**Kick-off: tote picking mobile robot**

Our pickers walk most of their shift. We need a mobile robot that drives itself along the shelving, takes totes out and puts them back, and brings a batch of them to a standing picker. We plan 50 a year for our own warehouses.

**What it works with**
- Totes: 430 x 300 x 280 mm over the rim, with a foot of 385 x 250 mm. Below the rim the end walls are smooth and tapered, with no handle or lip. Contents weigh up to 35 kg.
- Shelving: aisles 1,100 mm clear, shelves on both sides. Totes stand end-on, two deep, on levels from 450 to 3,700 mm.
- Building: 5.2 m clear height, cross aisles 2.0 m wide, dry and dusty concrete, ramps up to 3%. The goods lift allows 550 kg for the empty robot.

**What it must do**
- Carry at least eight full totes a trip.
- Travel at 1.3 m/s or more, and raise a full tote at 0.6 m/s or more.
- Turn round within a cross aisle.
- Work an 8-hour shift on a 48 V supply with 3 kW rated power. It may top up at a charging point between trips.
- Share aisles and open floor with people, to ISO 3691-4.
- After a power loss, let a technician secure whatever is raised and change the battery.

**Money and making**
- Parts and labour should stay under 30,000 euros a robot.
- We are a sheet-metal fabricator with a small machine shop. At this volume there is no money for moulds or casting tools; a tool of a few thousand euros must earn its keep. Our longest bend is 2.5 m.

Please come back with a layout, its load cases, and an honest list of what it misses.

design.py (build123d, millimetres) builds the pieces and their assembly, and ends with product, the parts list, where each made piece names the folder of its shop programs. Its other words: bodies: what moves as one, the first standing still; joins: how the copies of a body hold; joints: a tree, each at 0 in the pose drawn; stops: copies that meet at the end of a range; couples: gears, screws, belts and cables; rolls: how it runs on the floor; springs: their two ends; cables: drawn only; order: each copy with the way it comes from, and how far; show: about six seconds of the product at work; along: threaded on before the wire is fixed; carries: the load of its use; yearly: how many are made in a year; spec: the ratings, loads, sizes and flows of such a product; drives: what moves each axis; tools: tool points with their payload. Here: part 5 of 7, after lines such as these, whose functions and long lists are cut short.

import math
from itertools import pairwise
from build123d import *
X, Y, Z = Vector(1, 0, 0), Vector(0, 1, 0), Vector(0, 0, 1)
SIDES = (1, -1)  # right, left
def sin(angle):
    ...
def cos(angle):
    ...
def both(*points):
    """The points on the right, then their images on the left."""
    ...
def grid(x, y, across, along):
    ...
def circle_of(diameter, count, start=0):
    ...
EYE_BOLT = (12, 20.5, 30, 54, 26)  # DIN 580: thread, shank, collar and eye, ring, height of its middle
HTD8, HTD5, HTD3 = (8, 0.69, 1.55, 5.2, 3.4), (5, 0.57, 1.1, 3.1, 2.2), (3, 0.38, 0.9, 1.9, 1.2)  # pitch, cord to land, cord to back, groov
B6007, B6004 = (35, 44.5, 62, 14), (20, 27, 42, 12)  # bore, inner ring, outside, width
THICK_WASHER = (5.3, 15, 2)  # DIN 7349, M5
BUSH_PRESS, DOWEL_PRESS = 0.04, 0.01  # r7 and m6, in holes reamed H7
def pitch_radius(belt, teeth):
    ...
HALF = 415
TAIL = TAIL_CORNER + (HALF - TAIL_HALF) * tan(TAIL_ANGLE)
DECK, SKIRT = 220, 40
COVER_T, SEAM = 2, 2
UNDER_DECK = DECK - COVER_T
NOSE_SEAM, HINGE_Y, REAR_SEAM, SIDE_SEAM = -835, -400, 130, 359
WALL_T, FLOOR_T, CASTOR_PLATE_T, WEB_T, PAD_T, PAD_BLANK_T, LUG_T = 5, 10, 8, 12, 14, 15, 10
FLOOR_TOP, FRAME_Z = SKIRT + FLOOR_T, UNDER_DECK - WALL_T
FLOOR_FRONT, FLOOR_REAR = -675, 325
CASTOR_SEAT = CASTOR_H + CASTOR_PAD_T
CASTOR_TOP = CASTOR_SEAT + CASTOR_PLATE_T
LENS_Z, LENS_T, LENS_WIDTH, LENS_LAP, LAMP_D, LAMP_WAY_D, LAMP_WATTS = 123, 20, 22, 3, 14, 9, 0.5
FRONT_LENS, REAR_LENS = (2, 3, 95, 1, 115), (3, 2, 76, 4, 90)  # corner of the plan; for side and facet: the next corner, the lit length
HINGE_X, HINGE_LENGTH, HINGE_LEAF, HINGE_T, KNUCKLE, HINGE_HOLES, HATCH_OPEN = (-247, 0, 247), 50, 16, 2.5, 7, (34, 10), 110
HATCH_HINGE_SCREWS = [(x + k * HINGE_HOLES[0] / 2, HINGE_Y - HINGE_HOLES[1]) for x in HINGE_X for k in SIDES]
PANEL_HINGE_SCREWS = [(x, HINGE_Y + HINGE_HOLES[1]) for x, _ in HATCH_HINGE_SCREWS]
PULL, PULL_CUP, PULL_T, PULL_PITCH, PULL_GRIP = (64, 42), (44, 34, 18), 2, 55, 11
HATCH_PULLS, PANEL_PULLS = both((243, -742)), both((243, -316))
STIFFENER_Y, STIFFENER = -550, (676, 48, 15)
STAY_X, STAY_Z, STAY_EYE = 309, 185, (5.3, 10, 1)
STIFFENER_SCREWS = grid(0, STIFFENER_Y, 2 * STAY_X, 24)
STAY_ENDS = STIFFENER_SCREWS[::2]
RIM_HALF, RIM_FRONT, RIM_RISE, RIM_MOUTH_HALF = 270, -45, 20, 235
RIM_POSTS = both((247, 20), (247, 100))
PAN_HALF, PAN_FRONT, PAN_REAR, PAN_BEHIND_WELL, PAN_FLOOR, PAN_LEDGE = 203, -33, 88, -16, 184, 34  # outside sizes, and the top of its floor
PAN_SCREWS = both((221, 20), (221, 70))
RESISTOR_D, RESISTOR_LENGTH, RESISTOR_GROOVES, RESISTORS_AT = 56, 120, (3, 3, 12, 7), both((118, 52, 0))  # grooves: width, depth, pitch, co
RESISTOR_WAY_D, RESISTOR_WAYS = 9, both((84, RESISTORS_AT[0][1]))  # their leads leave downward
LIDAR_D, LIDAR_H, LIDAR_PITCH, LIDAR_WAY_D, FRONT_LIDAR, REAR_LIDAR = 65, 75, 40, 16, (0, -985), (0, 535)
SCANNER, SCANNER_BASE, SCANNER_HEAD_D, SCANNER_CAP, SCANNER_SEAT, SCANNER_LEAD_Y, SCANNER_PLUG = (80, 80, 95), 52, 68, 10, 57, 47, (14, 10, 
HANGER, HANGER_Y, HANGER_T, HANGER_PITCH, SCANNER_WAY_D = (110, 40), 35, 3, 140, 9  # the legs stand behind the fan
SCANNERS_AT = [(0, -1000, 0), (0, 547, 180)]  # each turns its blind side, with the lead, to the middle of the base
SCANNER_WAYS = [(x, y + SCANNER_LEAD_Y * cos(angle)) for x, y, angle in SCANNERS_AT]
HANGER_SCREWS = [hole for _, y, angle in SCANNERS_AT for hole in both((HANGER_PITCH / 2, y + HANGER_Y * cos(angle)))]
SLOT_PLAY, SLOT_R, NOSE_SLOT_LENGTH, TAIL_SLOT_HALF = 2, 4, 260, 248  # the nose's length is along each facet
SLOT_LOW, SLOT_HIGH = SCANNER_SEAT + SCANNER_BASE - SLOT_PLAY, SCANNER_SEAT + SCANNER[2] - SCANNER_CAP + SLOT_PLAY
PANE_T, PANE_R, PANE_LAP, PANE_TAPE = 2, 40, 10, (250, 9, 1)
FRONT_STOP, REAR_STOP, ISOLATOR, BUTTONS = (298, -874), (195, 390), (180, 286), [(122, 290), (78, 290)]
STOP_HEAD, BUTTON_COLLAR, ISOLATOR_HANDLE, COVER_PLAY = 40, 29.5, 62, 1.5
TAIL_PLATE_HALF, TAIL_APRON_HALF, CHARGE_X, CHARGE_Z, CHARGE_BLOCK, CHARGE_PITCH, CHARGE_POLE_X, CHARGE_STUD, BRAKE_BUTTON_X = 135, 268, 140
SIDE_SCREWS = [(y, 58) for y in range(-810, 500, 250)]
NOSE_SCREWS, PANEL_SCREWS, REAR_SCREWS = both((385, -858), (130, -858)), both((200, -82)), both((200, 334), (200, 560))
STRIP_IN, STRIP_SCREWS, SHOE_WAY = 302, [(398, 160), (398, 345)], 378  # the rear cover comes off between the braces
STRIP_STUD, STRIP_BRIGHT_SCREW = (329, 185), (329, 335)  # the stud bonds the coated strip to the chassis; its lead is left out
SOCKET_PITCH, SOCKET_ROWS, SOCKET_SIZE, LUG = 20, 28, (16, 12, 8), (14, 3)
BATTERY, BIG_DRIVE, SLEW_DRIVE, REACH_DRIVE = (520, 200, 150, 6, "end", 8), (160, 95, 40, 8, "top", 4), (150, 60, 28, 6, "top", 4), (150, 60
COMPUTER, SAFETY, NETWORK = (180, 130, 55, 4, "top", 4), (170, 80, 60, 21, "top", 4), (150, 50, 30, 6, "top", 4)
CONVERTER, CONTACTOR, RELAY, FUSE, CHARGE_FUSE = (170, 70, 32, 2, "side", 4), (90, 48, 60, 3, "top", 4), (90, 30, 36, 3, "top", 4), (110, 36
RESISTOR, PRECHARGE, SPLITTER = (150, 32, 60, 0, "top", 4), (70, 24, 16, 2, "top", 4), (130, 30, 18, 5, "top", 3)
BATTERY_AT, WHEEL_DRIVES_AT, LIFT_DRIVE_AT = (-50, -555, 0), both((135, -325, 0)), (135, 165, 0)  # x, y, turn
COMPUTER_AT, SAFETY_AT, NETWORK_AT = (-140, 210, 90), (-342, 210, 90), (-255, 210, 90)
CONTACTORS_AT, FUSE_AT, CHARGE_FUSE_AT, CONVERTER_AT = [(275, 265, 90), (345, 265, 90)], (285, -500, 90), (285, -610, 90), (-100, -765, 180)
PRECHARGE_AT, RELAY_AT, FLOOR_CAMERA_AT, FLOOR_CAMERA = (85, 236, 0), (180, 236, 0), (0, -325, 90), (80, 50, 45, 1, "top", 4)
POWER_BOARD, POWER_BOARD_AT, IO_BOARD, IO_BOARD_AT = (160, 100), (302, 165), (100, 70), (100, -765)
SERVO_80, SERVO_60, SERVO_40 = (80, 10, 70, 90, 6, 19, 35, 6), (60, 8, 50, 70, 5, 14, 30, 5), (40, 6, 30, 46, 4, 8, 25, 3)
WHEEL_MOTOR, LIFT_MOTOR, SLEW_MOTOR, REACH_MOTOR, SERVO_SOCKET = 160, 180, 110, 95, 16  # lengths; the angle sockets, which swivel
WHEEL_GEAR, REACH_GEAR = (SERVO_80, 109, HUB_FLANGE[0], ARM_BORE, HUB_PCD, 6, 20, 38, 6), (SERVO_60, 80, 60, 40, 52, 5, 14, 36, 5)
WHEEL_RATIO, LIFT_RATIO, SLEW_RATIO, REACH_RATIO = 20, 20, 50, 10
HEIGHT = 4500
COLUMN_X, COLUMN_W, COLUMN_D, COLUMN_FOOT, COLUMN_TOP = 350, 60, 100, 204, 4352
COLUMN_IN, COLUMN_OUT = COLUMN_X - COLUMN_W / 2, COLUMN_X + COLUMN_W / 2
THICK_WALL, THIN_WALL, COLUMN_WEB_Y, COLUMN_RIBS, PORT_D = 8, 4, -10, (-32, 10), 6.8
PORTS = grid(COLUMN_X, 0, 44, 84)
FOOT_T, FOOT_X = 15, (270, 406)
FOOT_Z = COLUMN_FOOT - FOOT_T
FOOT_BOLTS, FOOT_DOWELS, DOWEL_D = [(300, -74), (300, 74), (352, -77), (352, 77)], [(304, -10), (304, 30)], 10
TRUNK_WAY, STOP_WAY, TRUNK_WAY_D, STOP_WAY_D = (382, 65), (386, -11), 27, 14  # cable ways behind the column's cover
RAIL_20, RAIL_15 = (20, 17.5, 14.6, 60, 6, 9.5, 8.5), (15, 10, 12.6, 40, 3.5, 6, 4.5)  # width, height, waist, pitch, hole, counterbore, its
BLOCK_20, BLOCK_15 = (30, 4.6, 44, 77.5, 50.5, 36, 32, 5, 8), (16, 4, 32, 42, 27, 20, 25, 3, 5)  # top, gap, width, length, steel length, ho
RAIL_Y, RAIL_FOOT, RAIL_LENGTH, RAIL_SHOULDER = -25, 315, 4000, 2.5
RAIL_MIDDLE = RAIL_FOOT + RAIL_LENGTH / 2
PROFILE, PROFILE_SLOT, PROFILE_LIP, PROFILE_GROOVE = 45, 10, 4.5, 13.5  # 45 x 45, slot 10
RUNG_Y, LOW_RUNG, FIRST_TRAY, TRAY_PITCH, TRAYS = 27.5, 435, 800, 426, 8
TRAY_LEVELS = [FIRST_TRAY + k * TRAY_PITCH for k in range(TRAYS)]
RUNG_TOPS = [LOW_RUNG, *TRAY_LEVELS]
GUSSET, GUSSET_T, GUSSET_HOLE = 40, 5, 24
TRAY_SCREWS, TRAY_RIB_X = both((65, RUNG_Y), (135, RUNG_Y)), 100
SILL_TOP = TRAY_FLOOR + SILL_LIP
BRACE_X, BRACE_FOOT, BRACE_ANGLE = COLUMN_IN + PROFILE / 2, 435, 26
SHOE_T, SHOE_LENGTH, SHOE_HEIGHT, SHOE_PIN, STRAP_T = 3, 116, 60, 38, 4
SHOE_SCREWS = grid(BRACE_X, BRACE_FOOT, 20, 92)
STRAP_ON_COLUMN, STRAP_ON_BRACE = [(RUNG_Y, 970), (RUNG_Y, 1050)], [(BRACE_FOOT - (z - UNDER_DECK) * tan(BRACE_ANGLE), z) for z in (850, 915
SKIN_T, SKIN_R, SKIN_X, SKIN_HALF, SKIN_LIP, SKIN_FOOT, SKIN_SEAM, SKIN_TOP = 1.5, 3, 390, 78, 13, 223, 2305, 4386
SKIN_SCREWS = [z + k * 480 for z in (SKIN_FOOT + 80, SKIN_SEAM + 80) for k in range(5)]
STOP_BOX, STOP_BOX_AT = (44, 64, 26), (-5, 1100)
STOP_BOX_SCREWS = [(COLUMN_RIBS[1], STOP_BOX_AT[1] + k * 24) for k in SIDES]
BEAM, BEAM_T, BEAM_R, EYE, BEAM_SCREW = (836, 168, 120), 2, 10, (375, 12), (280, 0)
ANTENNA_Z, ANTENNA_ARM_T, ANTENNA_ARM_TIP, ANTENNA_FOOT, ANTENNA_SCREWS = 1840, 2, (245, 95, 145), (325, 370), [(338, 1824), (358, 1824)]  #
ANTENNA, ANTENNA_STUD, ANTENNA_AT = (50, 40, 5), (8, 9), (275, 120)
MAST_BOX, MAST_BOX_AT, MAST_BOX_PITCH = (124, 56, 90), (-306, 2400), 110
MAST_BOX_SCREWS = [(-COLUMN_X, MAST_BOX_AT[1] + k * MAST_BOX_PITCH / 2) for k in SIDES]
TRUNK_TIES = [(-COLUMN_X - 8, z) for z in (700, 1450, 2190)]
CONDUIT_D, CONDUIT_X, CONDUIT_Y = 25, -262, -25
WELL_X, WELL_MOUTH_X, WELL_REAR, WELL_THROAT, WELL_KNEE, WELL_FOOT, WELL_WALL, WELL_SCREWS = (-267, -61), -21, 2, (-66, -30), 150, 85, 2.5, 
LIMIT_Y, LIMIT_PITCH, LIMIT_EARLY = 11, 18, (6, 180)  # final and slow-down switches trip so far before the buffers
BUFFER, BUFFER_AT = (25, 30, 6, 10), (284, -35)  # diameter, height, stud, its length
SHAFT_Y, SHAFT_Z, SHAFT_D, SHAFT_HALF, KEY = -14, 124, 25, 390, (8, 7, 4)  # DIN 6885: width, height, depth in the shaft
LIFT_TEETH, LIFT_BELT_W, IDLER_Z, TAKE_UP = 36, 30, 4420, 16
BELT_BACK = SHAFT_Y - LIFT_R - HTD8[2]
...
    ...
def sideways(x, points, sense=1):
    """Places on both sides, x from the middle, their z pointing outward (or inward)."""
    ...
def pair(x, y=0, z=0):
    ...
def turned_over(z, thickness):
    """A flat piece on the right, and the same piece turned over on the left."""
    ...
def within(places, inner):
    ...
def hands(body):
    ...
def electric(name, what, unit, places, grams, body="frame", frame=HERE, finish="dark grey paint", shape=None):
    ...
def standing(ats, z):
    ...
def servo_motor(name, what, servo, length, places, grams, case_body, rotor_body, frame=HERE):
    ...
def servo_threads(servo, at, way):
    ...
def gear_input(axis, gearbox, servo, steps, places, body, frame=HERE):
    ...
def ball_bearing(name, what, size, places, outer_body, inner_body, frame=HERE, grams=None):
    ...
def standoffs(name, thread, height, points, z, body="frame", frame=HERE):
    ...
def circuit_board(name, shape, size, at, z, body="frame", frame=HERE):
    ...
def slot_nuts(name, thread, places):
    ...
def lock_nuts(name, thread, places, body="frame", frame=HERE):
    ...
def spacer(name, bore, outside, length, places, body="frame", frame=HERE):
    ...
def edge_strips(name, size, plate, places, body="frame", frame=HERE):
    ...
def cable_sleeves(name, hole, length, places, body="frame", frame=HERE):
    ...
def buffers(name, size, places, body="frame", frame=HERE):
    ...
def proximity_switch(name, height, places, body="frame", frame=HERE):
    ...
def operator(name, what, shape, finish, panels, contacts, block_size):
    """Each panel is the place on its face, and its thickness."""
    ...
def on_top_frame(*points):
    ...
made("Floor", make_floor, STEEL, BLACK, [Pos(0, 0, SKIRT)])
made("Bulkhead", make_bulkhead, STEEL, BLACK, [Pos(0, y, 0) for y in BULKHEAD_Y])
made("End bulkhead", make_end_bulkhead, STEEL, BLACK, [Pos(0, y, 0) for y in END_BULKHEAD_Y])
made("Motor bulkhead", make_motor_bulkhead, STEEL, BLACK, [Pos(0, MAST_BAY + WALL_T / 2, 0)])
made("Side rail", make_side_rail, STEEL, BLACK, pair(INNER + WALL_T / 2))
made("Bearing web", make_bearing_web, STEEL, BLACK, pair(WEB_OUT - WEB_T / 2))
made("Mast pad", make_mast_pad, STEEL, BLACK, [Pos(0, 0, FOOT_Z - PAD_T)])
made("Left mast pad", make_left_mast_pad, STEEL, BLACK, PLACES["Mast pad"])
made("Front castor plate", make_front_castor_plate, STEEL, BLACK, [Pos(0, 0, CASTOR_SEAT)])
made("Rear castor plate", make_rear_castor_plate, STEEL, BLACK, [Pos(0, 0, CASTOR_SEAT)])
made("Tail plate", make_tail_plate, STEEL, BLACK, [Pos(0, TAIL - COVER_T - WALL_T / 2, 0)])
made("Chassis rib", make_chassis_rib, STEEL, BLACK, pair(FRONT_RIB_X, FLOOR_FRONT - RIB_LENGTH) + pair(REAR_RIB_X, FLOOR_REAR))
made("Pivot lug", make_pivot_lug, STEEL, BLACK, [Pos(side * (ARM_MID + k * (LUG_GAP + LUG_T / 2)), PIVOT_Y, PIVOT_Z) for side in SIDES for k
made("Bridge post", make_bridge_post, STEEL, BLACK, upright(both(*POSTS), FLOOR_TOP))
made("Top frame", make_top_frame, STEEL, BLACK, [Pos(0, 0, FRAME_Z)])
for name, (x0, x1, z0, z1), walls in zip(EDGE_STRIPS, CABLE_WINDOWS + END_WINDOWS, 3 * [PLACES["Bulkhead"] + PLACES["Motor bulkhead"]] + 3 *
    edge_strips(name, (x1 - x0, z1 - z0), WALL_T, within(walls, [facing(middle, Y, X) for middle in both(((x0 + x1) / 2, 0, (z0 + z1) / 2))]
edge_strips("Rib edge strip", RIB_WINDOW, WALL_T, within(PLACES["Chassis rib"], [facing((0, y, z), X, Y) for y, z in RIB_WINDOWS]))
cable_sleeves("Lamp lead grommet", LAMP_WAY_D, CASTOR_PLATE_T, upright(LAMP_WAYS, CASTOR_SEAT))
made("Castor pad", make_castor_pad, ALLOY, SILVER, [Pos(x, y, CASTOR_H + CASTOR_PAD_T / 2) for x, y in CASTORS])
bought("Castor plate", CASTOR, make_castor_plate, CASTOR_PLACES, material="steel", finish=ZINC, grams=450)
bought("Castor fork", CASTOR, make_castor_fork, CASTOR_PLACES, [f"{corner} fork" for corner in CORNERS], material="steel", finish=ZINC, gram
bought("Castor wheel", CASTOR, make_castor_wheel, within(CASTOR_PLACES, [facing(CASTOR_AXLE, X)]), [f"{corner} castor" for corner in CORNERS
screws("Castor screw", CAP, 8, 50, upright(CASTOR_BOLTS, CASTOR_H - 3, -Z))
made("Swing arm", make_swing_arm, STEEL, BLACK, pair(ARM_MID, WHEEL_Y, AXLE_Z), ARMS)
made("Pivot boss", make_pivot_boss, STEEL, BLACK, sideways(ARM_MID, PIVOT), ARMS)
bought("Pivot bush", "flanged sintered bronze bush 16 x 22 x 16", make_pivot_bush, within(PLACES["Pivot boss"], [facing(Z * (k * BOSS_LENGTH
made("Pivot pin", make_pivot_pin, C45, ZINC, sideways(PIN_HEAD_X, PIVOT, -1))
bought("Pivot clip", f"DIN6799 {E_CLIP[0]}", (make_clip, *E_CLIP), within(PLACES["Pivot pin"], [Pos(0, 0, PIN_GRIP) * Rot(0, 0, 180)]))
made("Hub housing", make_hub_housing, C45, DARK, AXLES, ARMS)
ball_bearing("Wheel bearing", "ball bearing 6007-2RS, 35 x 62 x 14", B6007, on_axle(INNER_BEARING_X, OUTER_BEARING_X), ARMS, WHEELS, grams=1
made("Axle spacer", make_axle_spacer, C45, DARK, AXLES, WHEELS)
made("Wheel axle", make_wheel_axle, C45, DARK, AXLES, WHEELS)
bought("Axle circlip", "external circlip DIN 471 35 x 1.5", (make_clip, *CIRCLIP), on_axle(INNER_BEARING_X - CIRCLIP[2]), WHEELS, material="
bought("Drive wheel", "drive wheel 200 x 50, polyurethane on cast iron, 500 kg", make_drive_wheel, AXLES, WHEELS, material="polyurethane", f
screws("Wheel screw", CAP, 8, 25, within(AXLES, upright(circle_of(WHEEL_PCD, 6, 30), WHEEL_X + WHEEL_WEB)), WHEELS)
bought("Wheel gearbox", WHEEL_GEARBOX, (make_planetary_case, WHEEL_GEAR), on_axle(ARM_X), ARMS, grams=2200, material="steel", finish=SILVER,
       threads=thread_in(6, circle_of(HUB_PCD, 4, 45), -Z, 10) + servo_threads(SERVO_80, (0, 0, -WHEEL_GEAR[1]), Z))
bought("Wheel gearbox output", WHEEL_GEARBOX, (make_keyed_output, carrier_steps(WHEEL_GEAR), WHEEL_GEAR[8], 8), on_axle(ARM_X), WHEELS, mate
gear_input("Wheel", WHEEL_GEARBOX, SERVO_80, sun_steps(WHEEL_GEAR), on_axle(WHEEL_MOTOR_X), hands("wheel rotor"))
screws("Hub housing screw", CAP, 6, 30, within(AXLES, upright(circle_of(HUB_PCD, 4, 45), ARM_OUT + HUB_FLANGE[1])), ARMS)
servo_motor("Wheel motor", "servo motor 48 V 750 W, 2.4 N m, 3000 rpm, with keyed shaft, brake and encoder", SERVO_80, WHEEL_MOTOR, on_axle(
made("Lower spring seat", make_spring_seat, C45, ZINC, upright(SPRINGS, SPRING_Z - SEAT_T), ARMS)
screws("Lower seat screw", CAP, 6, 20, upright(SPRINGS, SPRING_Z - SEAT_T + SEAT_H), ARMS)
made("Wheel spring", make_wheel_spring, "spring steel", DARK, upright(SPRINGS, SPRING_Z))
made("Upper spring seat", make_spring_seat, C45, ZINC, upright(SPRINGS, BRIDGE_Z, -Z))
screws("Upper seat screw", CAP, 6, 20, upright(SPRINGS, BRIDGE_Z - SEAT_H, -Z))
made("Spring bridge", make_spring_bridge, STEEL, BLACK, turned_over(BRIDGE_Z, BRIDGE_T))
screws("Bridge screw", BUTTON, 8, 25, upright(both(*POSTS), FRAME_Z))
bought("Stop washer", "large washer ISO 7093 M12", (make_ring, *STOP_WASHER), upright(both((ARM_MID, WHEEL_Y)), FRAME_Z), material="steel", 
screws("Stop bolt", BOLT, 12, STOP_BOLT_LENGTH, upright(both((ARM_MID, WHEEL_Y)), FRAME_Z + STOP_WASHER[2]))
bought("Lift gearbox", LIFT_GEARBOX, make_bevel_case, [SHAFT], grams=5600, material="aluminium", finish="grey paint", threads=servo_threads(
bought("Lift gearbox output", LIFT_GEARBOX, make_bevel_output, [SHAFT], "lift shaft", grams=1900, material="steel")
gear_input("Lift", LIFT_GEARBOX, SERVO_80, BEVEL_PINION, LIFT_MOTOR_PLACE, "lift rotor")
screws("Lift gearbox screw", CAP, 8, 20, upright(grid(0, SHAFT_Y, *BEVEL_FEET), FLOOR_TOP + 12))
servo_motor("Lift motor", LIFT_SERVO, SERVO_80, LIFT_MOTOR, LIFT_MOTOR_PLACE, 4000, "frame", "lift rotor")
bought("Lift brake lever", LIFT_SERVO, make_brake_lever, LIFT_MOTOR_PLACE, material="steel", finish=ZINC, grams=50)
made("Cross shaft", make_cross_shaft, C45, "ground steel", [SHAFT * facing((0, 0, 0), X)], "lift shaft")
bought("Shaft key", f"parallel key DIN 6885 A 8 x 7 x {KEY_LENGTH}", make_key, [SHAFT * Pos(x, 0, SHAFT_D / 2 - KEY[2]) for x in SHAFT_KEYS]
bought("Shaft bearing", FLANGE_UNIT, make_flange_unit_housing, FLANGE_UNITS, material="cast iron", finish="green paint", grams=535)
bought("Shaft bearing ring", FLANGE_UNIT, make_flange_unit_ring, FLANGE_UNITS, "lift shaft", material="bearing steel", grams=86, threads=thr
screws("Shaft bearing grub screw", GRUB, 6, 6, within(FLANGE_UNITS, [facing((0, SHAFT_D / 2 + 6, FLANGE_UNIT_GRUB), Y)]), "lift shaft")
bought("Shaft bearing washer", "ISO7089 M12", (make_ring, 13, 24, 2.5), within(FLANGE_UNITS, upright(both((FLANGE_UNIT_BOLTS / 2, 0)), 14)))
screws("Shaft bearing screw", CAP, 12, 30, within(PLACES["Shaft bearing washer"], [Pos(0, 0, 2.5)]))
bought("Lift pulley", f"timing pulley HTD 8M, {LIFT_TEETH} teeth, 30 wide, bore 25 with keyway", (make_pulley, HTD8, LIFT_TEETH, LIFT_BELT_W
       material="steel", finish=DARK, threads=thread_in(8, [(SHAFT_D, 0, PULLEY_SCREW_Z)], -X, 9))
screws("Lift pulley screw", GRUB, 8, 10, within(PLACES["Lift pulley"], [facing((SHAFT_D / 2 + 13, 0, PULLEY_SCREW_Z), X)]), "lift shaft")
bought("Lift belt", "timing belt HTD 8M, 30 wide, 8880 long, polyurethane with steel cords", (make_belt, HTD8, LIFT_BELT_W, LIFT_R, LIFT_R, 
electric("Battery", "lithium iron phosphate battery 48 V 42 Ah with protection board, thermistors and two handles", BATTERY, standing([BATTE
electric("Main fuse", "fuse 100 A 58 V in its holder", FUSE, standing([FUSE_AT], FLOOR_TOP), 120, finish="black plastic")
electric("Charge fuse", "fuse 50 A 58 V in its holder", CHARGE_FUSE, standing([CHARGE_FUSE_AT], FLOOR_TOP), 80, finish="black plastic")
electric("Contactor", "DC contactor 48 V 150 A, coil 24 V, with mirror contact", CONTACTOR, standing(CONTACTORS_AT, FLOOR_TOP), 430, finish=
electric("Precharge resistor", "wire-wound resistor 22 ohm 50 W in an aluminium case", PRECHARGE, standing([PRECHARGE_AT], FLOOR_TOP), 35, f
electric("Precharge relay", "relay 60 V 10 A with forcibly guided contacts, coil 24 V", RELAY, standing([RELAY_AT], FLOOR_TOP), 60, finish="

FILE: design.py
electric("Base drive", "servo drive 48 V, 30 A, 90 A peak, CAN, with safe torque off, safe brake output, safe speed limit for each direction and chopper", BIG_DRIVE, standing([*WHEEL_DRIVES_AT, LIFT_DRIVE_AT], FLOOR_TOP), 650)
electric("Computer", "fanless computer 24 V 35 W with two CAN ports and WLAN", COMPUTER, standing([COMPUTER_AT], FLOOR_TOP), 1400)
electric("Safety controller", "safety controller 24 V 6 W", SAFETY, standing([SAFETY_AT], FLOOR_TOP), 500, finish="yellow plastic")
electric("Network switch", "Ethernet switch 24 V, five ports with power feed", NETWORK, standing([NETWORK_AT], FLOOR_TOP), 300)
electric("Converter", "DC-DC converter 48 V to 24 V, 10 A", CONVERTER, standing([CONVERTER_AT], CASTOR_TOP), 600, finish=SILVER)
made("Bay pan", make_bay_pan, SHEET, BLACK, [Pos(0, 0, PAN_FLOOR)])
screws("Bay pan screw", BUTTON, 4, 10, upright(PAN_SCREWS, UNDER_DECK + COVER_T), finish=DARK)
bought("Braking resistor", "braking resistor 3.3 ohm 200 W in a round ribbed aluminium case, with thermal cut-out", make_braking_resistor, standing(RESISTORS_AT, PAN_FLOOR), grams=480, material="aluminium", finish="#968c2c paint")
screws("Braking resistor screw", CAP, 4, 12, within(PLACES["Braking resistor"], upright(lugs(RESISTOR, (0, 0, 0)), LUG[1])), finish=DARK)
lock_nuts("Braking resistor nut", 4, within(PLACES["Braking resistor screw"], [facing((0, 0, -LUG[1] - COVER_T), -Z)]))
cable_sleeves("Resistor lead grommet", RESISTOR_WAY_D, 6, upright(RESISTOR_WAYS, PAN_FLOOR, -Z))
electric("Floor camera", "floor code camera 24 V 4 W with ring light", FLOOR_CAMERA, standing([FLOOR_CAMERA_AT], FLOOR_TOP), 160, shape=make_floor_camera)
circuit_board("Power board", make_power_board, POWER_BOARD, POWER_BOARD_AT, FLOOR_TOP)
circuit_board("Base board", make_base_board, IO_BOARD, IO_BOARD_AT, CASTOR_TOP)
made("Front lens", make_front_lens, "acrylic", "#4da6ff plastic", turned_over(LENS_Z, LENS_T))
made("Rear lens", make_rear_lens, "acrylic", "#4da6ff plastic", turned_over(LENS_Z, LENS_T))
LENS_SCREWS, LAMPS = both(*lens_screws(FRONT_LENS)) + both(*lens_screws(REAR_LENS)), both(lens_lamp(FRONT_LENS)) + both(lens_lamp(REAR_LENS))
bought("Corner lamp", f"LED module, blue, 24 V {LAMP_WATTS} W", (make_ring, 0, LAMP_D + 0.1, LENS_T - 2), upright(LAMPS, LENS_Z + 2), material="PC", finish="blue plastic", grams=6)
bought("Lens spacer", "aluminium spacer 5.3 x 10 x 12", (make_ring, 5.3, 10, CASTOR_SEAT - LENS_Z - LENS_T), upright(LENS_SCREWS, LENS_Z + LENS_T), material="aluminium")
screws("Lens screw", BUTTON, 5, 40, upright(LENS_SCREWS, LENS_Z, -Z))

# ---------------------------------------------------------------- covers of the base and what they carry
ON_DECK, HINGE = [Pos(0, 0, DECK)], "friction hinge 50 x 32, 4.5 N m, with stop"
made("Right side cover", make_right_side_cover, SHEET, BLACK, ON_DECK)
made("Left side cover", make_left_side_cover, SHEET, BLACK, ON_DECK)
screws("Side cover screw", BUTTON, 5, 8, sideways(HALF, SIDE_SCREWS))
made("Nose cover", make_nose_cover, SHEET, BLACK, ON_DECK)
made("Rear cover", make_rear_cover, SHEET, BLACK, ON_DECK)
made("Deck strip", make_deck_strip, SHEET, BLACK, turned_over(UNDER_DECK, COVER_T))
screws("Rear cover screw", BUTTON, 5, 8, upright(REAR_SCREWS + both(*STRIP_SCREWS), DECK), finish=DARK)
screws("Strip screw", BUTTON, 5, 8, upright(both(STRIP_BRIGHT_SCREW), DECK))
screws("Strip stud", BUTTON, 4, 10, upright(both(STRIP_STUD), DECK))
lock_nuts("Strip nut", 4, upright(both(STRIP_STUD), UNDER_DECK, -Z))
made("Middle panel", make_middle_panel, SHEET, BLACK, ON_DECK)
screws("Deck screw", BUTTON, 5, 8, upright(NOSE_SCREWS + PANEL_SCREWS, DECK), finish=DARK)
made("Hatch", make_hatch, SHEET, BLACK, ON_DECK, "hatch")
made("Hatch stiffener", make_hatch_stiffener, SHEET, BLACK, [Pos(0, STIFFENER_Y, UNDER_DECK)], "hatch")
screws("Stiffener screw", BUTTON, 4, 10, upright(STIFFENER_SCREWS, DECK), "hatch")
STAY_TERMINAL, STIFFENER_UNDER = "eye terminal for 2 mm wire rope", UNDER_DECK - COVER_T
bought("Upper stay eye", STAY_TERMINAL, (make_ring, *STAY_EYE), upright(STAY_ENDS, STIFFENER_UNDER, -Z), "hatch", material="stainless steel", finish="stainless steel")
lock_nuts("Stiffener nut", 4, [facing((*at, STIFFENER_UNDER - STAY_EYE[2] * (at in STAY_ENDS)), -Z) for at in STIFFENER_SCREWS], "hatch")
bought("Lower stay eye", STAY_TERMINAL, (make_ring, *STAY_EYE), [facing(at, Y) for at in both((STAY_X, FLOOR_FRONT + WALL_T, STAY_Z))], material="stainless steel", finish="stainless steel")
screws("Stay screw", BUTTON, 5, 8, within(PLACES["Lower stay eye"], [Pos(0, 0, STAY_EYE[2])]))
bought("Hinge", HINGE, make_fixed_hinge_leaf, [Pos(x, HINGE_Y, DECK) for x in HINGE_X], material="stainless steel", finish="stainless steel")
bought("Hinge leaf", HINGE, make_moving_hinge_leaf, PLACES["Hinge"], "hatch", material="stainless steel", finish="stainless steel")
screws("Hinge screw", BUTTON, 4, 10, upright(PANEL_HINGE_SCREWS, DECK + HINGE_T))
screws("Hinge leaf screw", BUTTON, 4, 10, upright(HATCH_HINGE_SCREWS, DECK + HINGE_T), "hatch")
lock_nuts("Hinge leaf nut", 4, upright(HATCH_HINGE_SCREWS, UNDER_DECK, -Z), "hatch")
bought("Flush pull", "flush pull 64 x 42 with undercut grip", make_flush_pull, upright(HATCH_PULLS + PANEL_PULLS, DECK), ["hatch", "frame"], material="zinc", finish="#55595c paint")

screws("Pull screw", BUTTON, 3, 8, within(PLACES["Flush pull"], upright(both((PULL_PITCH / 2, 0)), PULL_T)), ["hatch", "frame"])
lock_nuts("Pull nut", 3, within(PLACES["Pull screw"], [facing((0, 0, -PULL_T - COVER_T), -Z)]), ["hatch", "frame"])
made("Conduit well", make_conduit_well, "PA12", "black plastic")
screws("Conduit well screw", BUTTON, 4, 16, upright(WELL_SCREWS, PAN_FLOOR + 2 * WELL_WALL), finish=DARK)
lock_nuts("Conduit well nut", 4, upright(WELL_SCREWS, PAN_FLOOR - COVER_T, -Z))
standoffs("Bay rim post", 4, RIM_RISE, RIM_POSTS, UNDER_DECK)
made("Bay rim", make_bay_rim, SHEET, BLACK, [Pos(0, 0, DECK + RIM_RISE)])
screws("Bay rim screw", BUTTON, 4, 8, upright(RIM_POSTS, DECK + RIM_RISE), finish=DARK)
LIDAR, LIDARS = "navigation lidar, 360 degrees, Ethernet with power feed, 24 V 4 W, not safety rated", [(Pos(*FRONT_LIDAR, DECK), COVER_T), *on_top_frame(REAR_LIDAR)]
bought("Lidar", LIDAR, make_lidar_body, [Pos(place.position) for place, _ in LIDARS], material="PC", finish="#15181c plastic", grams=190, threads=thread_in(4, both((LIDAR_PITCH / 2, 0, 0)), Z, 10))
bought("Lidar cap", LIDAR, make_lidar_cap, PLACES["Lidar"], material="aluminium", finish=SILVER, grams=40)
screws("Lidar screw", BUTTON, 4, 10, [screw for place, thickness in LIDARS for screw in upright(lidar_screws(tuple(place.position)), place.position.Z - thickness, -Z)])
SCANNER_SEATS = standing(SCANNERS_AT, SCANNER_SEAT)
made("Scanner hanger", make_scanner_hanger, STEEL, BLACK, SCANNER_SEATS)
screws("Scanner hanger screw", BUTTON, 5, 12, upright(HANGER_SCREWS, CASTOR_SEAT - HANGER_T, -Z))
bought("Safety scanner", "safety laser scanner 80 x 80 x 95, 270 degrees, protective field 5 m, two OSSD outputs, PL d, 24 V 6 W", make_safety_scanner, SCANNER_SEATS, material="aluminium", finish="#15181c plastic", grams=800,
       threads=thread_in(4, both((LIDAR_PITCH / 2, 0, 0)), Z, 10))
screws("Safety scanner screw", BUTTON, 4, 10, within(SCANNER_SEATS, upright(lidar_screws((0, 0)), -HANGER_T, -Z)))
cable_sleeves("Scanner lead grommet", SCANNER_WAY_D, CASTOR_PLATE_T, upright(SCANNER_WAYS, CASTOR_SEAT))
made("Scanner window", make_scanner_window, "PC", "#101214 plastic", [behind_nose(1, COVER_T + PANE_TAPE[2], (SLOT_LOW + SLOT_HIGH) / 2)])
bought("Window tape", "double-sided foam tape, black, {} x {} x {}".format(*PANE_TAPE), make_window_tape,
       [behind_nose(side, COVER_T, z) * Pos(NOSE_SLOT_LENGTH + PANE_LAP - PANE_TAPE[0] / 2, 0, 0) for side in SIDES for z in (SLOT_LOW - PANE_LAP / 2, SLOT_HIGH + PANE_LAP / 2)], material="foam", finish="black rubber")
RED, FLUSH_BUTTON = "#d8281c plastic", ("push button head, flush, 22 mm", (make_operator, 24, 14), "#2a2d30 plastic")
operator("Stop button", "emergency stop head 40, twist release, 22 mm", (make_operator, STOP_HEAD, 36), RED, [(Pos(*FRONT_STOP, DECK), COVER_T), *on_top_frame(REAR_STOP)], "contact block, two break contacts, 24 V 3 A", (20, 45))
operator("Push button", *FLUSH_BUTTON, on_top_frame(*BUTTONS), "contact block, one make contact, 24 V 3 A", (20, 45))
operator("Brake button", *FLUSH_BUTTON, [(facing((BRAKE_BUTTON_X, TAIL - COVER_T, CHARGE_Z), Y), WALL_T)], "contact block, two make contacts, 24 V 3 A", (20, 45))
operator("Isolator", "isolator handle, lockable, 22 mm", make_isolator_knob, RED, on_top_frame(ISOLATOR), "battery isolator switch 48 V 125 A", (46, 55))
bought("Charging contacts", "charging contact block, two poles, 58 V 40 A", make_charge_block, [facing((CHARGE_X, TAIL - COVER_T, CHARGE_Z), Y, X)], material="PA6", finish="brass", grams=260, threads=thread_in(4, both((CHARGE_PITCH / 2, 0, 0)), Z, 9))
screws("Charging contacts screw", CAP, 4, 12, within(PLACES["Charging contacts"], upright(both((CHARGE_PITCH / 2, 0)), -WALL_T, -Z)))

# ---------------------------------------------------------------- mast
made("Right column", make_right_column, EXTRUSION, SILVER, [Pos(COLUMN_X, 0, 0)])
made("Left column", make_left_column, EXTRUSION, SILVER, [Pos(-COLUMN_X, 0, 0)])
made("Rung", make_rung, EXTRUSION, SILVER, [facing((0, RUNG_Y, top - PROFILE / 2), X) for top in RUNG_TOPS])
screws("Rung screw", BUTTON, 8, 30, sideways(COLUMN_IN + THICK_WALL, [(RUNG_Y, top - PROFILE / 2) for top in RUNG_TOPS]))
bought("Gusset", "die-cast corner bracket 40 x 40", make_gusset, [facing((side * COLUMN_IN, RUNG_Y, top), Z, X * -side) for side in SIDES for top in RUNG_TOPS], material="aluminium", finish="#6d7274 paint")
slot_nuts("Gusset nut", 6, within(PLACES["Gusset"], [Pos(GUSSET_HOLE, 0, -PROFILE_LIP)]))
screws("Gusset rung screw", BUTTON, 6, 16, within(PLACES["Gusset"], [Pos(GUSSET_HOLE, 0, GUSSET_T)]))
screws("Gusset column screw", BUTTON, 6, 12, within(PLACES["Gusset"], [facing((GUSSET_T, 0, GUSSET_HOLE), X)]))
made("Foot plate", make_foot_plate, STEEL, BLACK, turned_over(FOOT_Z, FOOT_T))
cable_sleeves("Trunk grommet", TRUNK_WAY_D, FOOT_T, upright(both(TRUNK_WAY), FOOT_Z))
cable_sleeves("Stop lead grommet", STOP_WAY_D, FOOT_T, upright(both(STOP_WAY), FOOT_Z))
screws("Column screw", CAP, 8, 40, upright(both(*PORTS), FOOT_Z, -Z))
bought("Foot dowel", f"ISO2338 {DOWEL_D}x24", (make_ring, 0, DOWEL_D + DOWEL_PRESS, 24), upright(FOOT_DOWELS, FOOT_Z - PAD_T))
screws("Foot screw", CAP, 12, 30, upright(both(*FOOT_BOLTS), COLUMN_FOOT))
bought("Lift rail", f"profile rail 20, {RAIL_LENGTH} long", (make_rail, RAIL_20, RAIL_LENGTH), sideways(COLUMN_IN, [(RAIL_Y, RAIL_MIDDLE)], -1), material="bearing steel", finish=DARK, grams=8840)
screws("Lift rail screw", CAP, 5, 16, within(PLACES["Lift rail"], upright([(x, 0) for x in rail_holes(RAIL_20, RAIL_LENGTH)], RAIL_20[1] - RAIL_20[6])))
buffers("Lower buffer", BUFFER, upright(both(BUFFER_AT), COLUMN_FOOT))
buffers("Upper buffer", BUFFER, upright(both(BUFFER_AT), COLUMN_TOP, -Z))
proximity_switch("Limit switch", COLUMN_IN - SIDE_OUT - 3, [facing((-COLUMN_IN, LIMIT_Y, z), X) for z in LIMIT_Z])
made("Tray", make_tray, STAINLESS, "stainless steel", [Pos(0, 0, z) for z in TRAY_LEVELS])
made("Tray rib", make_tray_rib, STAINLESS, "stainless steel", within(PLACES["Tray"], pair(TRAY_RIB_X)))
made("Tray sill", make_tray_sill, EXTRUSION, SILVER, within(PLACES["Tray"], [facing((0, 0, 0), X, Y)]))
slot_nuts("Tray nut", 6, within(PLACES["Tray"], [Pos(x, y, -PROFILE_LIP) for x, y in TRAY_SCREWS]))
screws("Tray screw", SUNK, 6, 16, within(PLACES["Tray"], upright(TRAY_SCREWS, SILL_TOP)))
BRACE_WAY, SHOE_PINS = Vector(0, -sin(BRACE_ANGLE), cos(BRACE_ANGLE)), [(BRACE_FOOT + SHOE_PIN_Y, UNDER_DECK + SHOE_PIN)]
made("Brace shoe", make_brace_shoe, STEEL, BLACK, pair(BRACE_X, BRACE_FOOT, UNDER_DECK))
screws("Shoe screw", BUTTON, 5, 10, upright(both(*SHOE_SCREWS), UNDER_DECK + SHOE_T))
made("Brace", make_brace, EXTRUSION, SILVER, within(PLACES["Brace shoe"], [Rot(BRACE_ANGLE, 0, 0)]))
screws("Brace bolt", CAP, 8, 65, sideways(BRACE_X + SHOE_IN + SHOE_T, SHOE_PINS))
lock_nuts("Brace nut", 8, sideways(BRACE_X - SHOE_IN - SHOE_T, SHOE_PINS, -1))
made("Brace strap", make_brace_strap, STEEL, ZINC, pair(COLUMN_IN - STRAP_T / 2))
slot_nuts("Strap nut", 8, [facing((side * (COLUMN_IN + PROFILE_LIP), y, z), X * -side, BRACE_WAY) for side in SIDES for y, z in STRAP_ON_BRACE])
screws("Strap brace screw", BUTTON, 8, 16, sideways(COLUMN_IN - STRAP_T, STRAP_ON_BRACE, -1))
screws("Strap column screw", BUTTON, 6, 12, sideways(COLUMN_IN - STRAP_T, STRAP_ON_COLUMN, -1))
made("Antenna arm", make_antenna_arm, STAINLESS, "stainless steel", [Pos(0, 0, ANTENNA_Z)])
screws("Antenna arm screw", BUTTON, 5, 10, [facing((x, COLUMN_D / 2 + ANTENNA_ARM_T, z), Y) for x, z in ANTENNA_SCREWS], finish=ZINC)
bought("Antenna", "flat WLAN patch antenna 50 x 40 with M8 stud", make_antenna, upright([ANTENNA_AT], ANTENNA_Z), material="ABS", finish="#c9cdcf plastic", grams=20, threads=thread_in(ANTENNA_STUD[0], [(0, 0, 0)], -Z, ANTENNA_STUD[1], True))
bought("Antenna nut", "ISO4035 M8", (make_nut, ANTENNA_STUD[0], 4), upright([ANTENNA_AT], ANTENNA_Z - ANTENNA_ARM_T, -Z))
bought("Mast junction box", "junction box with terminals and conduit gland", make_mast_box, [Pos(MAST_BOX_AT[0], COLUMN_D / 2, MAST_BOX_AT[1])], material="ABS", finish="black plastic", grams=260)
bought("Trunk tie", "cable tie 4.8 on a screw mount", make_trunk_tie, [Pos(x, COLUMN_D / 2, z) for x, z in TRUNK_TIES], material="PA6", finish="black plastic", grams=3)
screws("Trunk tie screw", BUTTON, 4, 10, within(PLACES["Trunk tie"], [facing((0, LUG[1], 0), Y)]))
screws("Mast junction box screw", CAP, 5, 10, [facing((x, COLUMN_D / 2 + LUG[1], z), Y) for x, z in MAST_BOX_SCREWS])

made("Head base", make_head_base, STEEL, BLACK, turned_over(COLUMN_TOP, HEAD_T))
made("Head cheek", make_head_cheek, STEEL, BLACK, [Pos(side * (COLUMN_X + k * (CHEEK_GAP + CHEEK_T / 2)), 0, 0) for side in SIDES for k in SIDES])
made("Head cap", make_head_cap, STEEL, BLACK, turned_over(CAP_Z, HEAD_T))
made("Eye boss", make_eye_boss, STEEL, BLACK, upright(both(EYE), CAP_Z))
made("Head tie", make_head_tie, STEEL, BLACK, [Pos(0, SHAFT_Y + 8, HEAD_TOP + HEAD_TUBE[1] / 2)])
screws("Head screw", BUTTON, 8, 35, upright(both(*PORTS), HEAD_TOP))
IDLERS = sideways(COLUMN_X, [(SHAFT_Y, IDLER_Z)])
bought("Lift idler", f"timing pulley HTD 8M, {LIFT_TEETH} teeth, 30 wide, bored for two bearings", make_lift_idler, IDLERS, hands("lift idler"), material="aluminium", finish=SILVER)
ball_bearing("Idler bearing", "BEARING 6004", B6004, within(IDLERS, [facing(Z * (k * (IDLER_HALF - B6004[3])), Z * k) for k in SIDES]), hands("lift idler"), "frame")
spacer("Idler spacer", B6004[0] + 0.2, 26, CHEEK_GAP - IDLER_HALF - 0.2, within(IDLERS, [facing(Z * (k * IDLER_HALF), Z * k) for k in SIDES]))
made("Idler axle", make_idler_axle, C45, DARK, IDLERS)
screws("Jack screw", CAP, 8, 80, upright(both(*JACKS), CAP_Z + HEAD_T))
made("Right lower cover", make_right_lower_cover, BENDING_ALLOY, YELLOW, [Pos(SKIN_X, 0, 0)])
made("Right upper cover", make_right_upper_cover, BENDING_ALLOY, YELLOW, [Pos(SKIN_X, 0, 0)])
made("Left lower cover", make_left_lower_cover, BENDING_ALLOY, YELLOW, [Pos(-SKIN_X, 0, 0)])
made("Left upper cover", make_left_upper_cover, BENDING_ALLOY, YELLOW, [Pos(-SKIN_X, 0, 0)])
screws("Column cover screw", BUTTON, 5, 12, sideways(SKIN_X, [(COLUMN_RIBS[0], z) for z in SKIN_SCREWS]))
STOP_STATION = "emergency stop station, head 30, two break contacts, 24 V 3 A"

bought("Stop box", STOP_STATION, make_stop_box, sideways(SKIN_X, [STOP_BOX_AT]), material="ABS", finish="#85898a plastic", grams=70)
bought("Stop box head", STOP_STATION, make_stop_box_head, PLACES["Stop box"], material="PA6", finish=RED, grams=15)
screws("Stop box screw", BUTTON, 4, 40, sideways(SKIN_X + STOP_BOX[2], STOP_BOX_SCREWS))
made("Beam cover", make_beam_cover, BENDING_ALLOY, YELLOW, [Pos(0, 0, HEIGHT)])
made("Beam end", make_beam_end, BENDING_ALLOY, YELLOW, pair((BEAM[0] - BEAM_T) / 2, 0, HEIGHT))
standoffs("Beam post", 4, HEIGHT - BEAM_T - CAP_Z - HEAD_T, both(BEAM_SCREW), CAP_Z + HEAD_T)
screws("Beam screw", BUTTON, 4, 8, upright(both(BEAM_SCREW), HEIGHT), finish=DARK)
# the robot is lifted by both eyes, straight up, with a spreader
bought("Eye bolt", "eye bolt DIN 580 M12, 340 kg", make_eye_bolt, upright(both(EYE), HEIGHT), material="steel", finish=ZINC, threads=thread_in(EYE_BOLT[0], [(0, 0, 0)], -Z, EYE_BOLT[1], True))
LENGTHS["Eye bolt"] = EYE_BOLT[1]

# ---------------------------------------------------------------- carriage
CARRIAGE = {"body": "carriage", "frame": LIFTED}


def block_threads(size):
    return thread_in(size[7], [(x, y, size[0]) for x, y in grid(0, 0, *size[5:7])], -Z, size[8])


bought("Lift block", "runner block for profile rail 20, sealed, 17.8 kN", (make_rail_block, RAIL_20, BLOCK_20), sideways(COLUMN_IN, [(RAIL_Y, z) for z in BLOCKS_Z], -1), **CARRIAGE, material="bearing steel", finish="ground steel", grams=300, threads=block_threads(BLOCK_20))
made("Carriage side", make_carriage_side, ALLOY, SILVER, pair(SIDE_IN + SIDE_T / 2), **CARRIAGE)
screws("Lift block screw", CAP, 5, 18, sideways(SIDE_IN, BLOCK_SCREWS, -1), **CARRIAGE)
made("Limit vane", make_limit_vane, STEEL, ZINC, [Pos(-SIDE_IN - SIDE_T / 2, SIDE_REAR, 0)], **CARRIAGE)
screws("Limit vane screw", BUTTON, 4, 10, within(PLACES["Limit vane"], [facing((0, VANE_T, z), Y) for z in VANE_SCREWS_Z]), "carriage")
LOCK = f"locking bolt with flange, pin {LOCK_D}, stroke {LOCK_STROKE}, with a ball detent at each end, 5 kN"
bought("Lock housing", LOCK, make_lock_housing, [Pos(SIDE_IN, 0, 0)], **CARRIAGE, material="steel", finish=ZINC, grams=230)
bought("Lock bolt", LOCK, make_lock_bolt, [Pos(SIDE_IN, 0, 0)], "lock bolt", LIFTED, material="steel", finish="ground steel", grams=70)
screws("Lock screw", CAP, 5, 14, [facing((SIDE_IN - LOCK_FLANGE[1], *at), -X) for at in LOCK_SCREWS], **CARRIAGE)
JAWS = [facing((side * COLUMN_X, BELT_BACK, CLAMP_Z), -Y, Z * -side) for side in SIDES]
made("Clamp plate", make_clamp_plate, STEEL, ZINC, JAWS, **CARRIAGE)
made("Lift jaw", make_lift_jaw, ALLOY, SILVER, JAWS, **CARRIAGE)
screws("Lift jaw screw", BUTTON, 6, 16, within(JAWS, upright(JAW_SCREWS, CLAMP_T)), **CARRIAGE)
screws("Clamp plate screw", CAP, 6, 20, [facing((side * (SIDE_IN + SIDE_T / 2), BELT_BACK - CLAMP_T, z), -Y) for side in SIDES for z in CLAMP_SCREWS_Z], **CARRIAGE)
made("Carriage tube", make_carriage_tube, STEEL, BLACK, [Pos(0, TUBE_Y, TUBE_Z)], **CARRIAGE)
made("Tube end", make_tube_end, STEEL, BLACK, pair(TUBE_HALF + END_T / 2), **CARRIAGE)
made("Carriage shim", make_carriage_shim, STAINLESS, "stainless steel", pair(SIDE_IN - CARRIAGE_SHIM / 2), **CARRIAGE)
made("Fork arm", make_fork_arm, STEEL, BLACK, pair(FORK_MID), **CARRIAGE)
edge_strips("Fork edge strip", FORK_WINDOW, FORK_T, [facing((-FORK_MID, *FORK_WINDOW_AT), X, Y)], **CARRIAGE)
made("Ring plate", make_ring_plate, STEEL, BLACK, [Pos(0, SLEW_Y, RING_Z)], **CARRIAGE)
made("Gear shelf", make_gear_shelf, STEEL, BLACK, [Pos(0, 0, SHELF_Z)], **CARRIAGE)
made("Slip ring bar", make_slip_ring_bar, STEEL, BLACK, [Pos(0, SLEW_Y, SLIP_FOOT)], **CARRIAGE)
bought("Carriage dowel", f"ISO2338 {DOWEL_D}x24", (make_ring, 0, DOWEL_D + DOWEL_PRESS, 24), sideways(SIDE_OUT - 24, END_DOWELS), **CARRIAGE)
screws("Carriage screw", CAP, 8, 25, sideways(SIDE_OUT, END_SCREWS), **CARRIAGE)
SLEW_RING, SLEW_GEARBOX = "crossed roller bearing 115 x 240 x 28 with mounting holes, sealed", f"right-angle planetary gearbox for servo 40, {SLEW_RATIO}:1, 30 N m"
bought("Slew outer ring", SLEW_RING, make_slew_outer_ring, PLACES["Ring plate"], "carriage", material="bearing steel", finish="ground steel", grams=3971)
screws("Outer ring screw", CAP, 8, 30, within(PLACES["Ring plate"], upright(circle_of(RING_PCD[1], RING_BOLTS), RING[3] - 8.6)), "carriage")
SLEW_BOX = Pos(PINION_X, PINION_Y, SLEW_GEAR_TOP)
SLEW_MOTOR_PLACE = [SLEW_BOX * facing(SLEW_SEAT, X, Y)]
# The gearbox runs backward, so in a hard stop the motor's brake slips at 70 N m of the extractor, before the belt can jump
bought("Slew gearbox", SLEW_GEARBOX, make_slew_gear_case, [SLEW_BOX], **CARRIAGE, material="aluminium", finish="grey paint", grams=750,
       threads=thread_in(5, [(x, y, -SLEW_GEAR[1]) for x, y in grid(0, 0, *SLEW_GEAR_FEET)], Z, 10) + servo_threads(SERVO_40, SLEW_SEAT, X))
bought("Slew gearbox output", SLEW_GEARBOX, (make_keyed_output, SLEW_WHEEL, 5, 4), [SLEW_BOX], "slew pinion", LIFTED, material="steel", grams=160)
gear_input("Slew", SLEW_GEARBOX, SERVO_40, SLEW_INPUT, SLEW_MOTOR_PLACE, "slew rotor", LIFTED)
screws("Slew gearbox screw", BUTTON, 5, 14, upright(grid(PINION_X, PINION_Y, *SLEW_GEAR_FEET), SHELF_Z, -Z), **CARRIAGE)
servo_motor("Slew motor", "servo motor 48 V 100 W, 0.32 N m, 3000 rpm, with keyed shaft, brake and absolute encoder", SERVO_40, SLEW_MOTOR, SLEW_MOTOR_PLACE, 700, "carriage", "slew rotor", LIFTED)


def small_pulley(name, belt, teeth, width, place, body, frame):
    rim = pitch_radius(belt, teeth) - belt[1] - belt[4]
    bought(name, f"timing pulley HTD {belt[0]}M, {teeth} teeth, {width} wide, bore 14 with keyway", (make_pulley, belt, teeth, width, 14, 5, 4), [place], body, frame, material="aluminium", finish=SILVER,
           threads=thread_in(4, [(9, 0, 0)], X, rim - 9))
    screws(f"{name} screw", GRUB, 4, 6, [place * facing((15, 0, 0), X)], body, frame)


small_pulley("Slew pinion", HTD8, PINION_TEETH, SLEW_BELT_W, Pos(PINION_X, PINION_Y, SLEW_BELT_Z), "slew pinion", LIFTED)
bought("Slew belt", "timing belt HTD 8M, 20 wide, 840 long, polyurethane with steel cords", (make_belt, HTD8, SLEW_BELT_W, pitch_radius(HTD8, SLEW_TEETH), pitch_radius(HTD8, PINION_TEETH), SLEW_CENTRES),
       [facing((0, SLEW_Y, SLEW_BELT_Z), Z, Vector(PINION_X, PINION_Y - SLEW_Y))], **CARRIAGE, material="polyurethane", finish="black rubber", flexible=True)
proximity_switch("Slew mark switch", MARK_SWITCH_H, within(PLACES["Ring plate"], [Pos(*MARK_SWITCH_AT, RING_SEAT_DEPTH)]), "carriage")
SLIP_RING = "slip ring, 2 x 10 A and 8 x 4 A, for CAN, with flange and torque arm"
bought("Slip ring", SLIP_RING, make_slip_ring_stator, [Pos(0, SLEW_Y, 0)], **CARRIAGE, material="aluminium", finish="black paint", grams=260)
screws("Slip ring screw", CAP, 4, 16, upright(both((SLIP_SCREW_X, SLEW_Y)), SLIP_FOOT + SLIP_FLANGE[1]), **CARRIAGE)
made("Slew guard", make_slew_guard, BENDING_ALLOY, BLACK, [Pos(0, 0, SIDE_LOW + TUBE)], **CARRIAGE)
screws("Slew guard screw", BUTTON, 3, 8, upright(GUARD_SCREWS, SIDE_LOW + TUBE + SKIN_T), **CARRIAGE, finish=DARK)
made("Carriage housing", make_carriage_housing, BENDING_ALLOY, BLACK, [Pos(0, 0, SIDE_LOW - SKIN_T)], **CARRIAGE)
bought("Housing post", f"hexagon standoff M3 x {TUBE}, female-female", (make_pillar, 3, TUBE), upright(HOUSING_POSTS, SIDE_LOW), **CARRIAGE, material="steel", finish=ZINC,
       threads=thread_in(3, [(0, 0, 0)], Z, 8) + thread_in(3, [(0, 0, TUBE)], -Z, 8))
screws("Housing post screw", BUTTON, 3, 8, upright(HOUSING_POSTS, SIDE_LOW - SKIN_T, -Z), **CARRIAGE, finish=DARK)
made("Housing lid", make_housing_lid, BENDING_ALLOY, BLACK, PLACES["Slew guard"], "carriage")
screws("Housing lid screw", BUTTON, 3, 8, upright(HOUSING_POSTS, SIDE_LOW + TUBE + SKIN_T), **CARRIAGE, finish=DARK)
screws("Carriage housing screw", BUTTON, 3, 8, upright(GUARD_SCREWS, SIDE_LOW - SKIN_T, -Z), **CARRIAGE, finish=DARK)
SMALL_SERVO_DRIVE = "servo drive 48 V, 6 A, 8 A peak, CAN, with safe torque off, safely limited torque for each direction and brake output"
electric("Slew drive", SMALL_SERVO_DRIVE, SLEW_DRIVE, [facing((-FORK_IN - FORK_T, *SLEW_DRIVE_AT[:2]), -X, Y)], 250, **CARRIAGE)
bought("Carriage junction box", "junction box with terminals and cable glands", make_carriage_box, [Pos(CARRIAGE_BOX_AT[0], TUBE_FRONT, CARRIAGE_BOX_AT[1]) * Rot(0, 0, 180)], **CARRIAGE, material="ABS", finish="black plastic", grams=110)
screws("Carriage junction box screw", CAP, 4, 8, [facing((x, TUBE_FRONT - LUG[1], z), -Y) for x, z in CARRIAGE_BOX_SCREWS], **CARRIAGE)
ELBOW, ELBOW_PLACE = f"swivel elbow with flange for conduit {CONDUIT_D}", [facing((CARRIAGE_BOX_AT[0], TUBE_REAR, CARRIAGE_BOX_AT[1]), Y)]
cable_sleeves("Tube grommet", TUBE_WAY_D, TUBE, within(ELBOW_PLACE, [Pos(0, 0, -TUBE)]), **CARRIAGE)
bought("Elbow flange", ELBOW, make_elbow_flange, ELBOW_PLACE, **CARRIAGE, material="PA6", finish="black plastic", grams=15)
bought("Elbow", ELBOW, make_elbow, ELBOW_PLACE, "elbow", LIFTED, material="PA6", finish="black plastic", grams=25)
screws("Elbow screw", CAP, 4, 8, [facing((x, TUBE_REAR + LUG[1], z), Y) for x, z in ELBOW_SCREWS], **CARRIAGE)

# ---------------------------------------------------------------- extractor
EXTRACTOR, STAGE, HEAD = ({"body": body, "frame": TURNED} for body in ("extractor", "stage", "head"))
bought("Slew inner ring", SLEW_RING, make_slew_inner_ring, [Pos(0, 0, RING_Z)], **EXTRACTOR, material="bearing steel", finish="ground steel", grams=2829, threads=thread_in(8, circle_of(RING_PCD[0], RING_BOLTS), Z, RING[3]))
made("Slew pulley", make_slew_pulley, ALLOY, SILVER, **EXTRACTOR)
made("Extractor base", make_extractor_base, ALLOY, BLACK, **EXTRACTOR)
screws("Inner ring screw", CAP, 8, 65, upright(circle_of(RING_PCD[0], RING_BOLTS), PLATE_TOP), **EXTRACTOR)
bought("Slip ring rotor", SLIP_RING, make_slip_ring_rotor, [HERE], **EXTRACTOR, material="aluminium", finish=SILVER, grams=120)
screws("Slip ring rotor screw", CAP, 4, 10, upright([SLIP_ARM_SCREW], PLATE_TOP + SLIP_ARM[2]), **EXTRACTOR)
bought("Slew stop", "stop sleeve 10.2 x 25 x 20, polyurethane on a steel core", (make_ring, *SLEW_STOP), upright([(-FORK_MID, 0)], PLATE_Z, -Z), **EXTRACTOR, material="steel", finish="black rubber", grams=28)
screws("Slew stop screw", CAP, 10, 30, within(PLACES["Slew stop"], [Pos(0, 0, SLEW_STOP[2])]), "extractor")
made("Extractor wall", make_extractor_wall, ALLOY, BLACK, [Pos(0, side * WALL_Y, 0) for side in SIDES], **EXTRACTOR)
made("Motor bracket", make_motor_bracket, ALLOY, SILVER, [Pos(REACH_DRIVE_X, BRACKET_MID, REACH_Z)], **EXTRACTOR)
made("Stop post", make_stop_post, ALLOY, SILVER, [Pos(*at, PLATE_TOP) * Rot(0, 0, angle) for at, angle in zip(STOP_POSTS, (0, 180))], **EXTRACTOR)
buffers("Reach buffer", REACH_BUFFER, [facing((x, REACH_BUFFER_Y, DRAG_Z), X * side) for x, side in zip(BUFFER_SEATS, SIDES)], **EXTRACTOR)
screws("Wall screw", SUNK, 5, 20, upright(WALL_SCREWS + MOTOR_BRACKET_SCREWS + STOP_POST_SCREWS, PLATE_Z, -Z), **EXTRACTOR)
REACH_GEARBOX, REACH_AXIS = f"planetary gearbox 60, {REACH_RATIO}:1, 36 N m", facing((REACH_DRIVE_X, BRACKET_Y + BRACKET_T, REACH_Z), -Y, -X)
REACH_MOTOR_PLACE = [REACH_AXIS * Pos(0, 0, -REACH_GEAR[1])]
bought("Reach gearbox", REACH_GEARBOX, (make_planetary_case, REACH_GEAR), [REACH_AXIS], **EXTRACTOR, material="steel", finish=SILVER, grams=750,
       threads=thread_in(5, circle_of(REACH_GEAR[4], 4, 45), -Z, 10) + servo_threads(SERVO_60, (0, 0, -REACH_GEAR[1]), Z))
bought("Reach gearbox output", REACH_GEARBOX, (make_keyed_output, carrier_steps(REACH_GEAR), REACH_GEAR[8], 14), [REACH_AXIS], "reach pulley", TURNED, material="steel", grams=200)
gear_input("Reach", REACH_GEARBOX, SERVO_60, sun_steps(REACH_GEAR), REACH_MOTOR_PLACE, "reach rotor", TURNED)
screws("Reach gearbox screw", CAP, 5, 16, within([REACH_AXIS], upright(circle_of(REACH_GEAR[4], 4, 45), BRACKET_T)), **EXTRACTOR)
# The drive's safely limited torque holds the outward stroke to 6.4 A: 320 N at the stage, 160 at the head. Only the inward stroke, which draws by the cups, may get 8 A: 200 N at the head. The controller allows that only while the slew mark switch sees the extractor face the trays, and else holds it to 6.4 A too.
# At the top shelf a stuck tote so gives 670 N m and a jammed stage 1,340. The empty robot lifts its far castors at 950 N m, and only at 1,630, leaning 0.9 deg, would it tip over the near ones;
# with these trailing inward, at 860 and 1,500. As a second guard the tilt switch takes the reach drive's torque off once the mast has heeled 0.5 deg in a stroke.
servo_motor("Reach motor", "servo motor 48 V 200 W, 0.64 N m, 3000 rpm, with keyed shaft and absolute encoder", SERVO_60, REACH_MOTOR, REACH_MOTOR_PLACE, 900, "extractor", "reach rotor", TURNED)
small_pulley("Reach pulley", HTD5, REACH_TEETH, REACH_BELT_W, facing((REACH_DRIVE_X, REACH_Y, REACH_Z), -Y, -X), "reach pulley", TURNED)
made("Idler bracket", make_idler_bracket, ALLOY, SILVER, [Pos(REACH_IDLER_X, BRACKET_MID, REACH_Z)], **EXTRACTOR)
bought("Idler bracket washer", "thick washer DIN 7349 M5", (make_ring, *THICK_WASHER), upright(IDLER_BRACKET_SCREWS, PLATE_Z, -Z), **EXTRACTOR, material="steel", finish=ZINC)
screws("Idler bracket screw", BUTTON, 5, 20, upright(IDLER_BRACKET_SCREWS, PLATE_Z - THICK_WASHER[2], -Z), **EXTRACTOR)
REACH_IDLER, REACH_IDLER_PLACE = f"toothed idler HTD 5M, {REACH_TEETH} teeth, with ball bearings", [facing((REACH_IDLER_X, REACH_Y, REACH_Z), -Y, X)]
bought("Reach idler", REACH_IDLER, (make_idler_wheel, HTD5, REACH_TEETH, REACH_BELT_W, REACH_IDLER_HUB), REACH_IDLER_PLACE, "reach idler", TURNED, material="aluminium", finish=SILVER)
bought("Reach idler hub", REACH_IDLER, (make_idler_hub, REACH_IDLER_HUB, 8), REACH_IDLER_PLACE, **EXTRACTOR, material="steel")
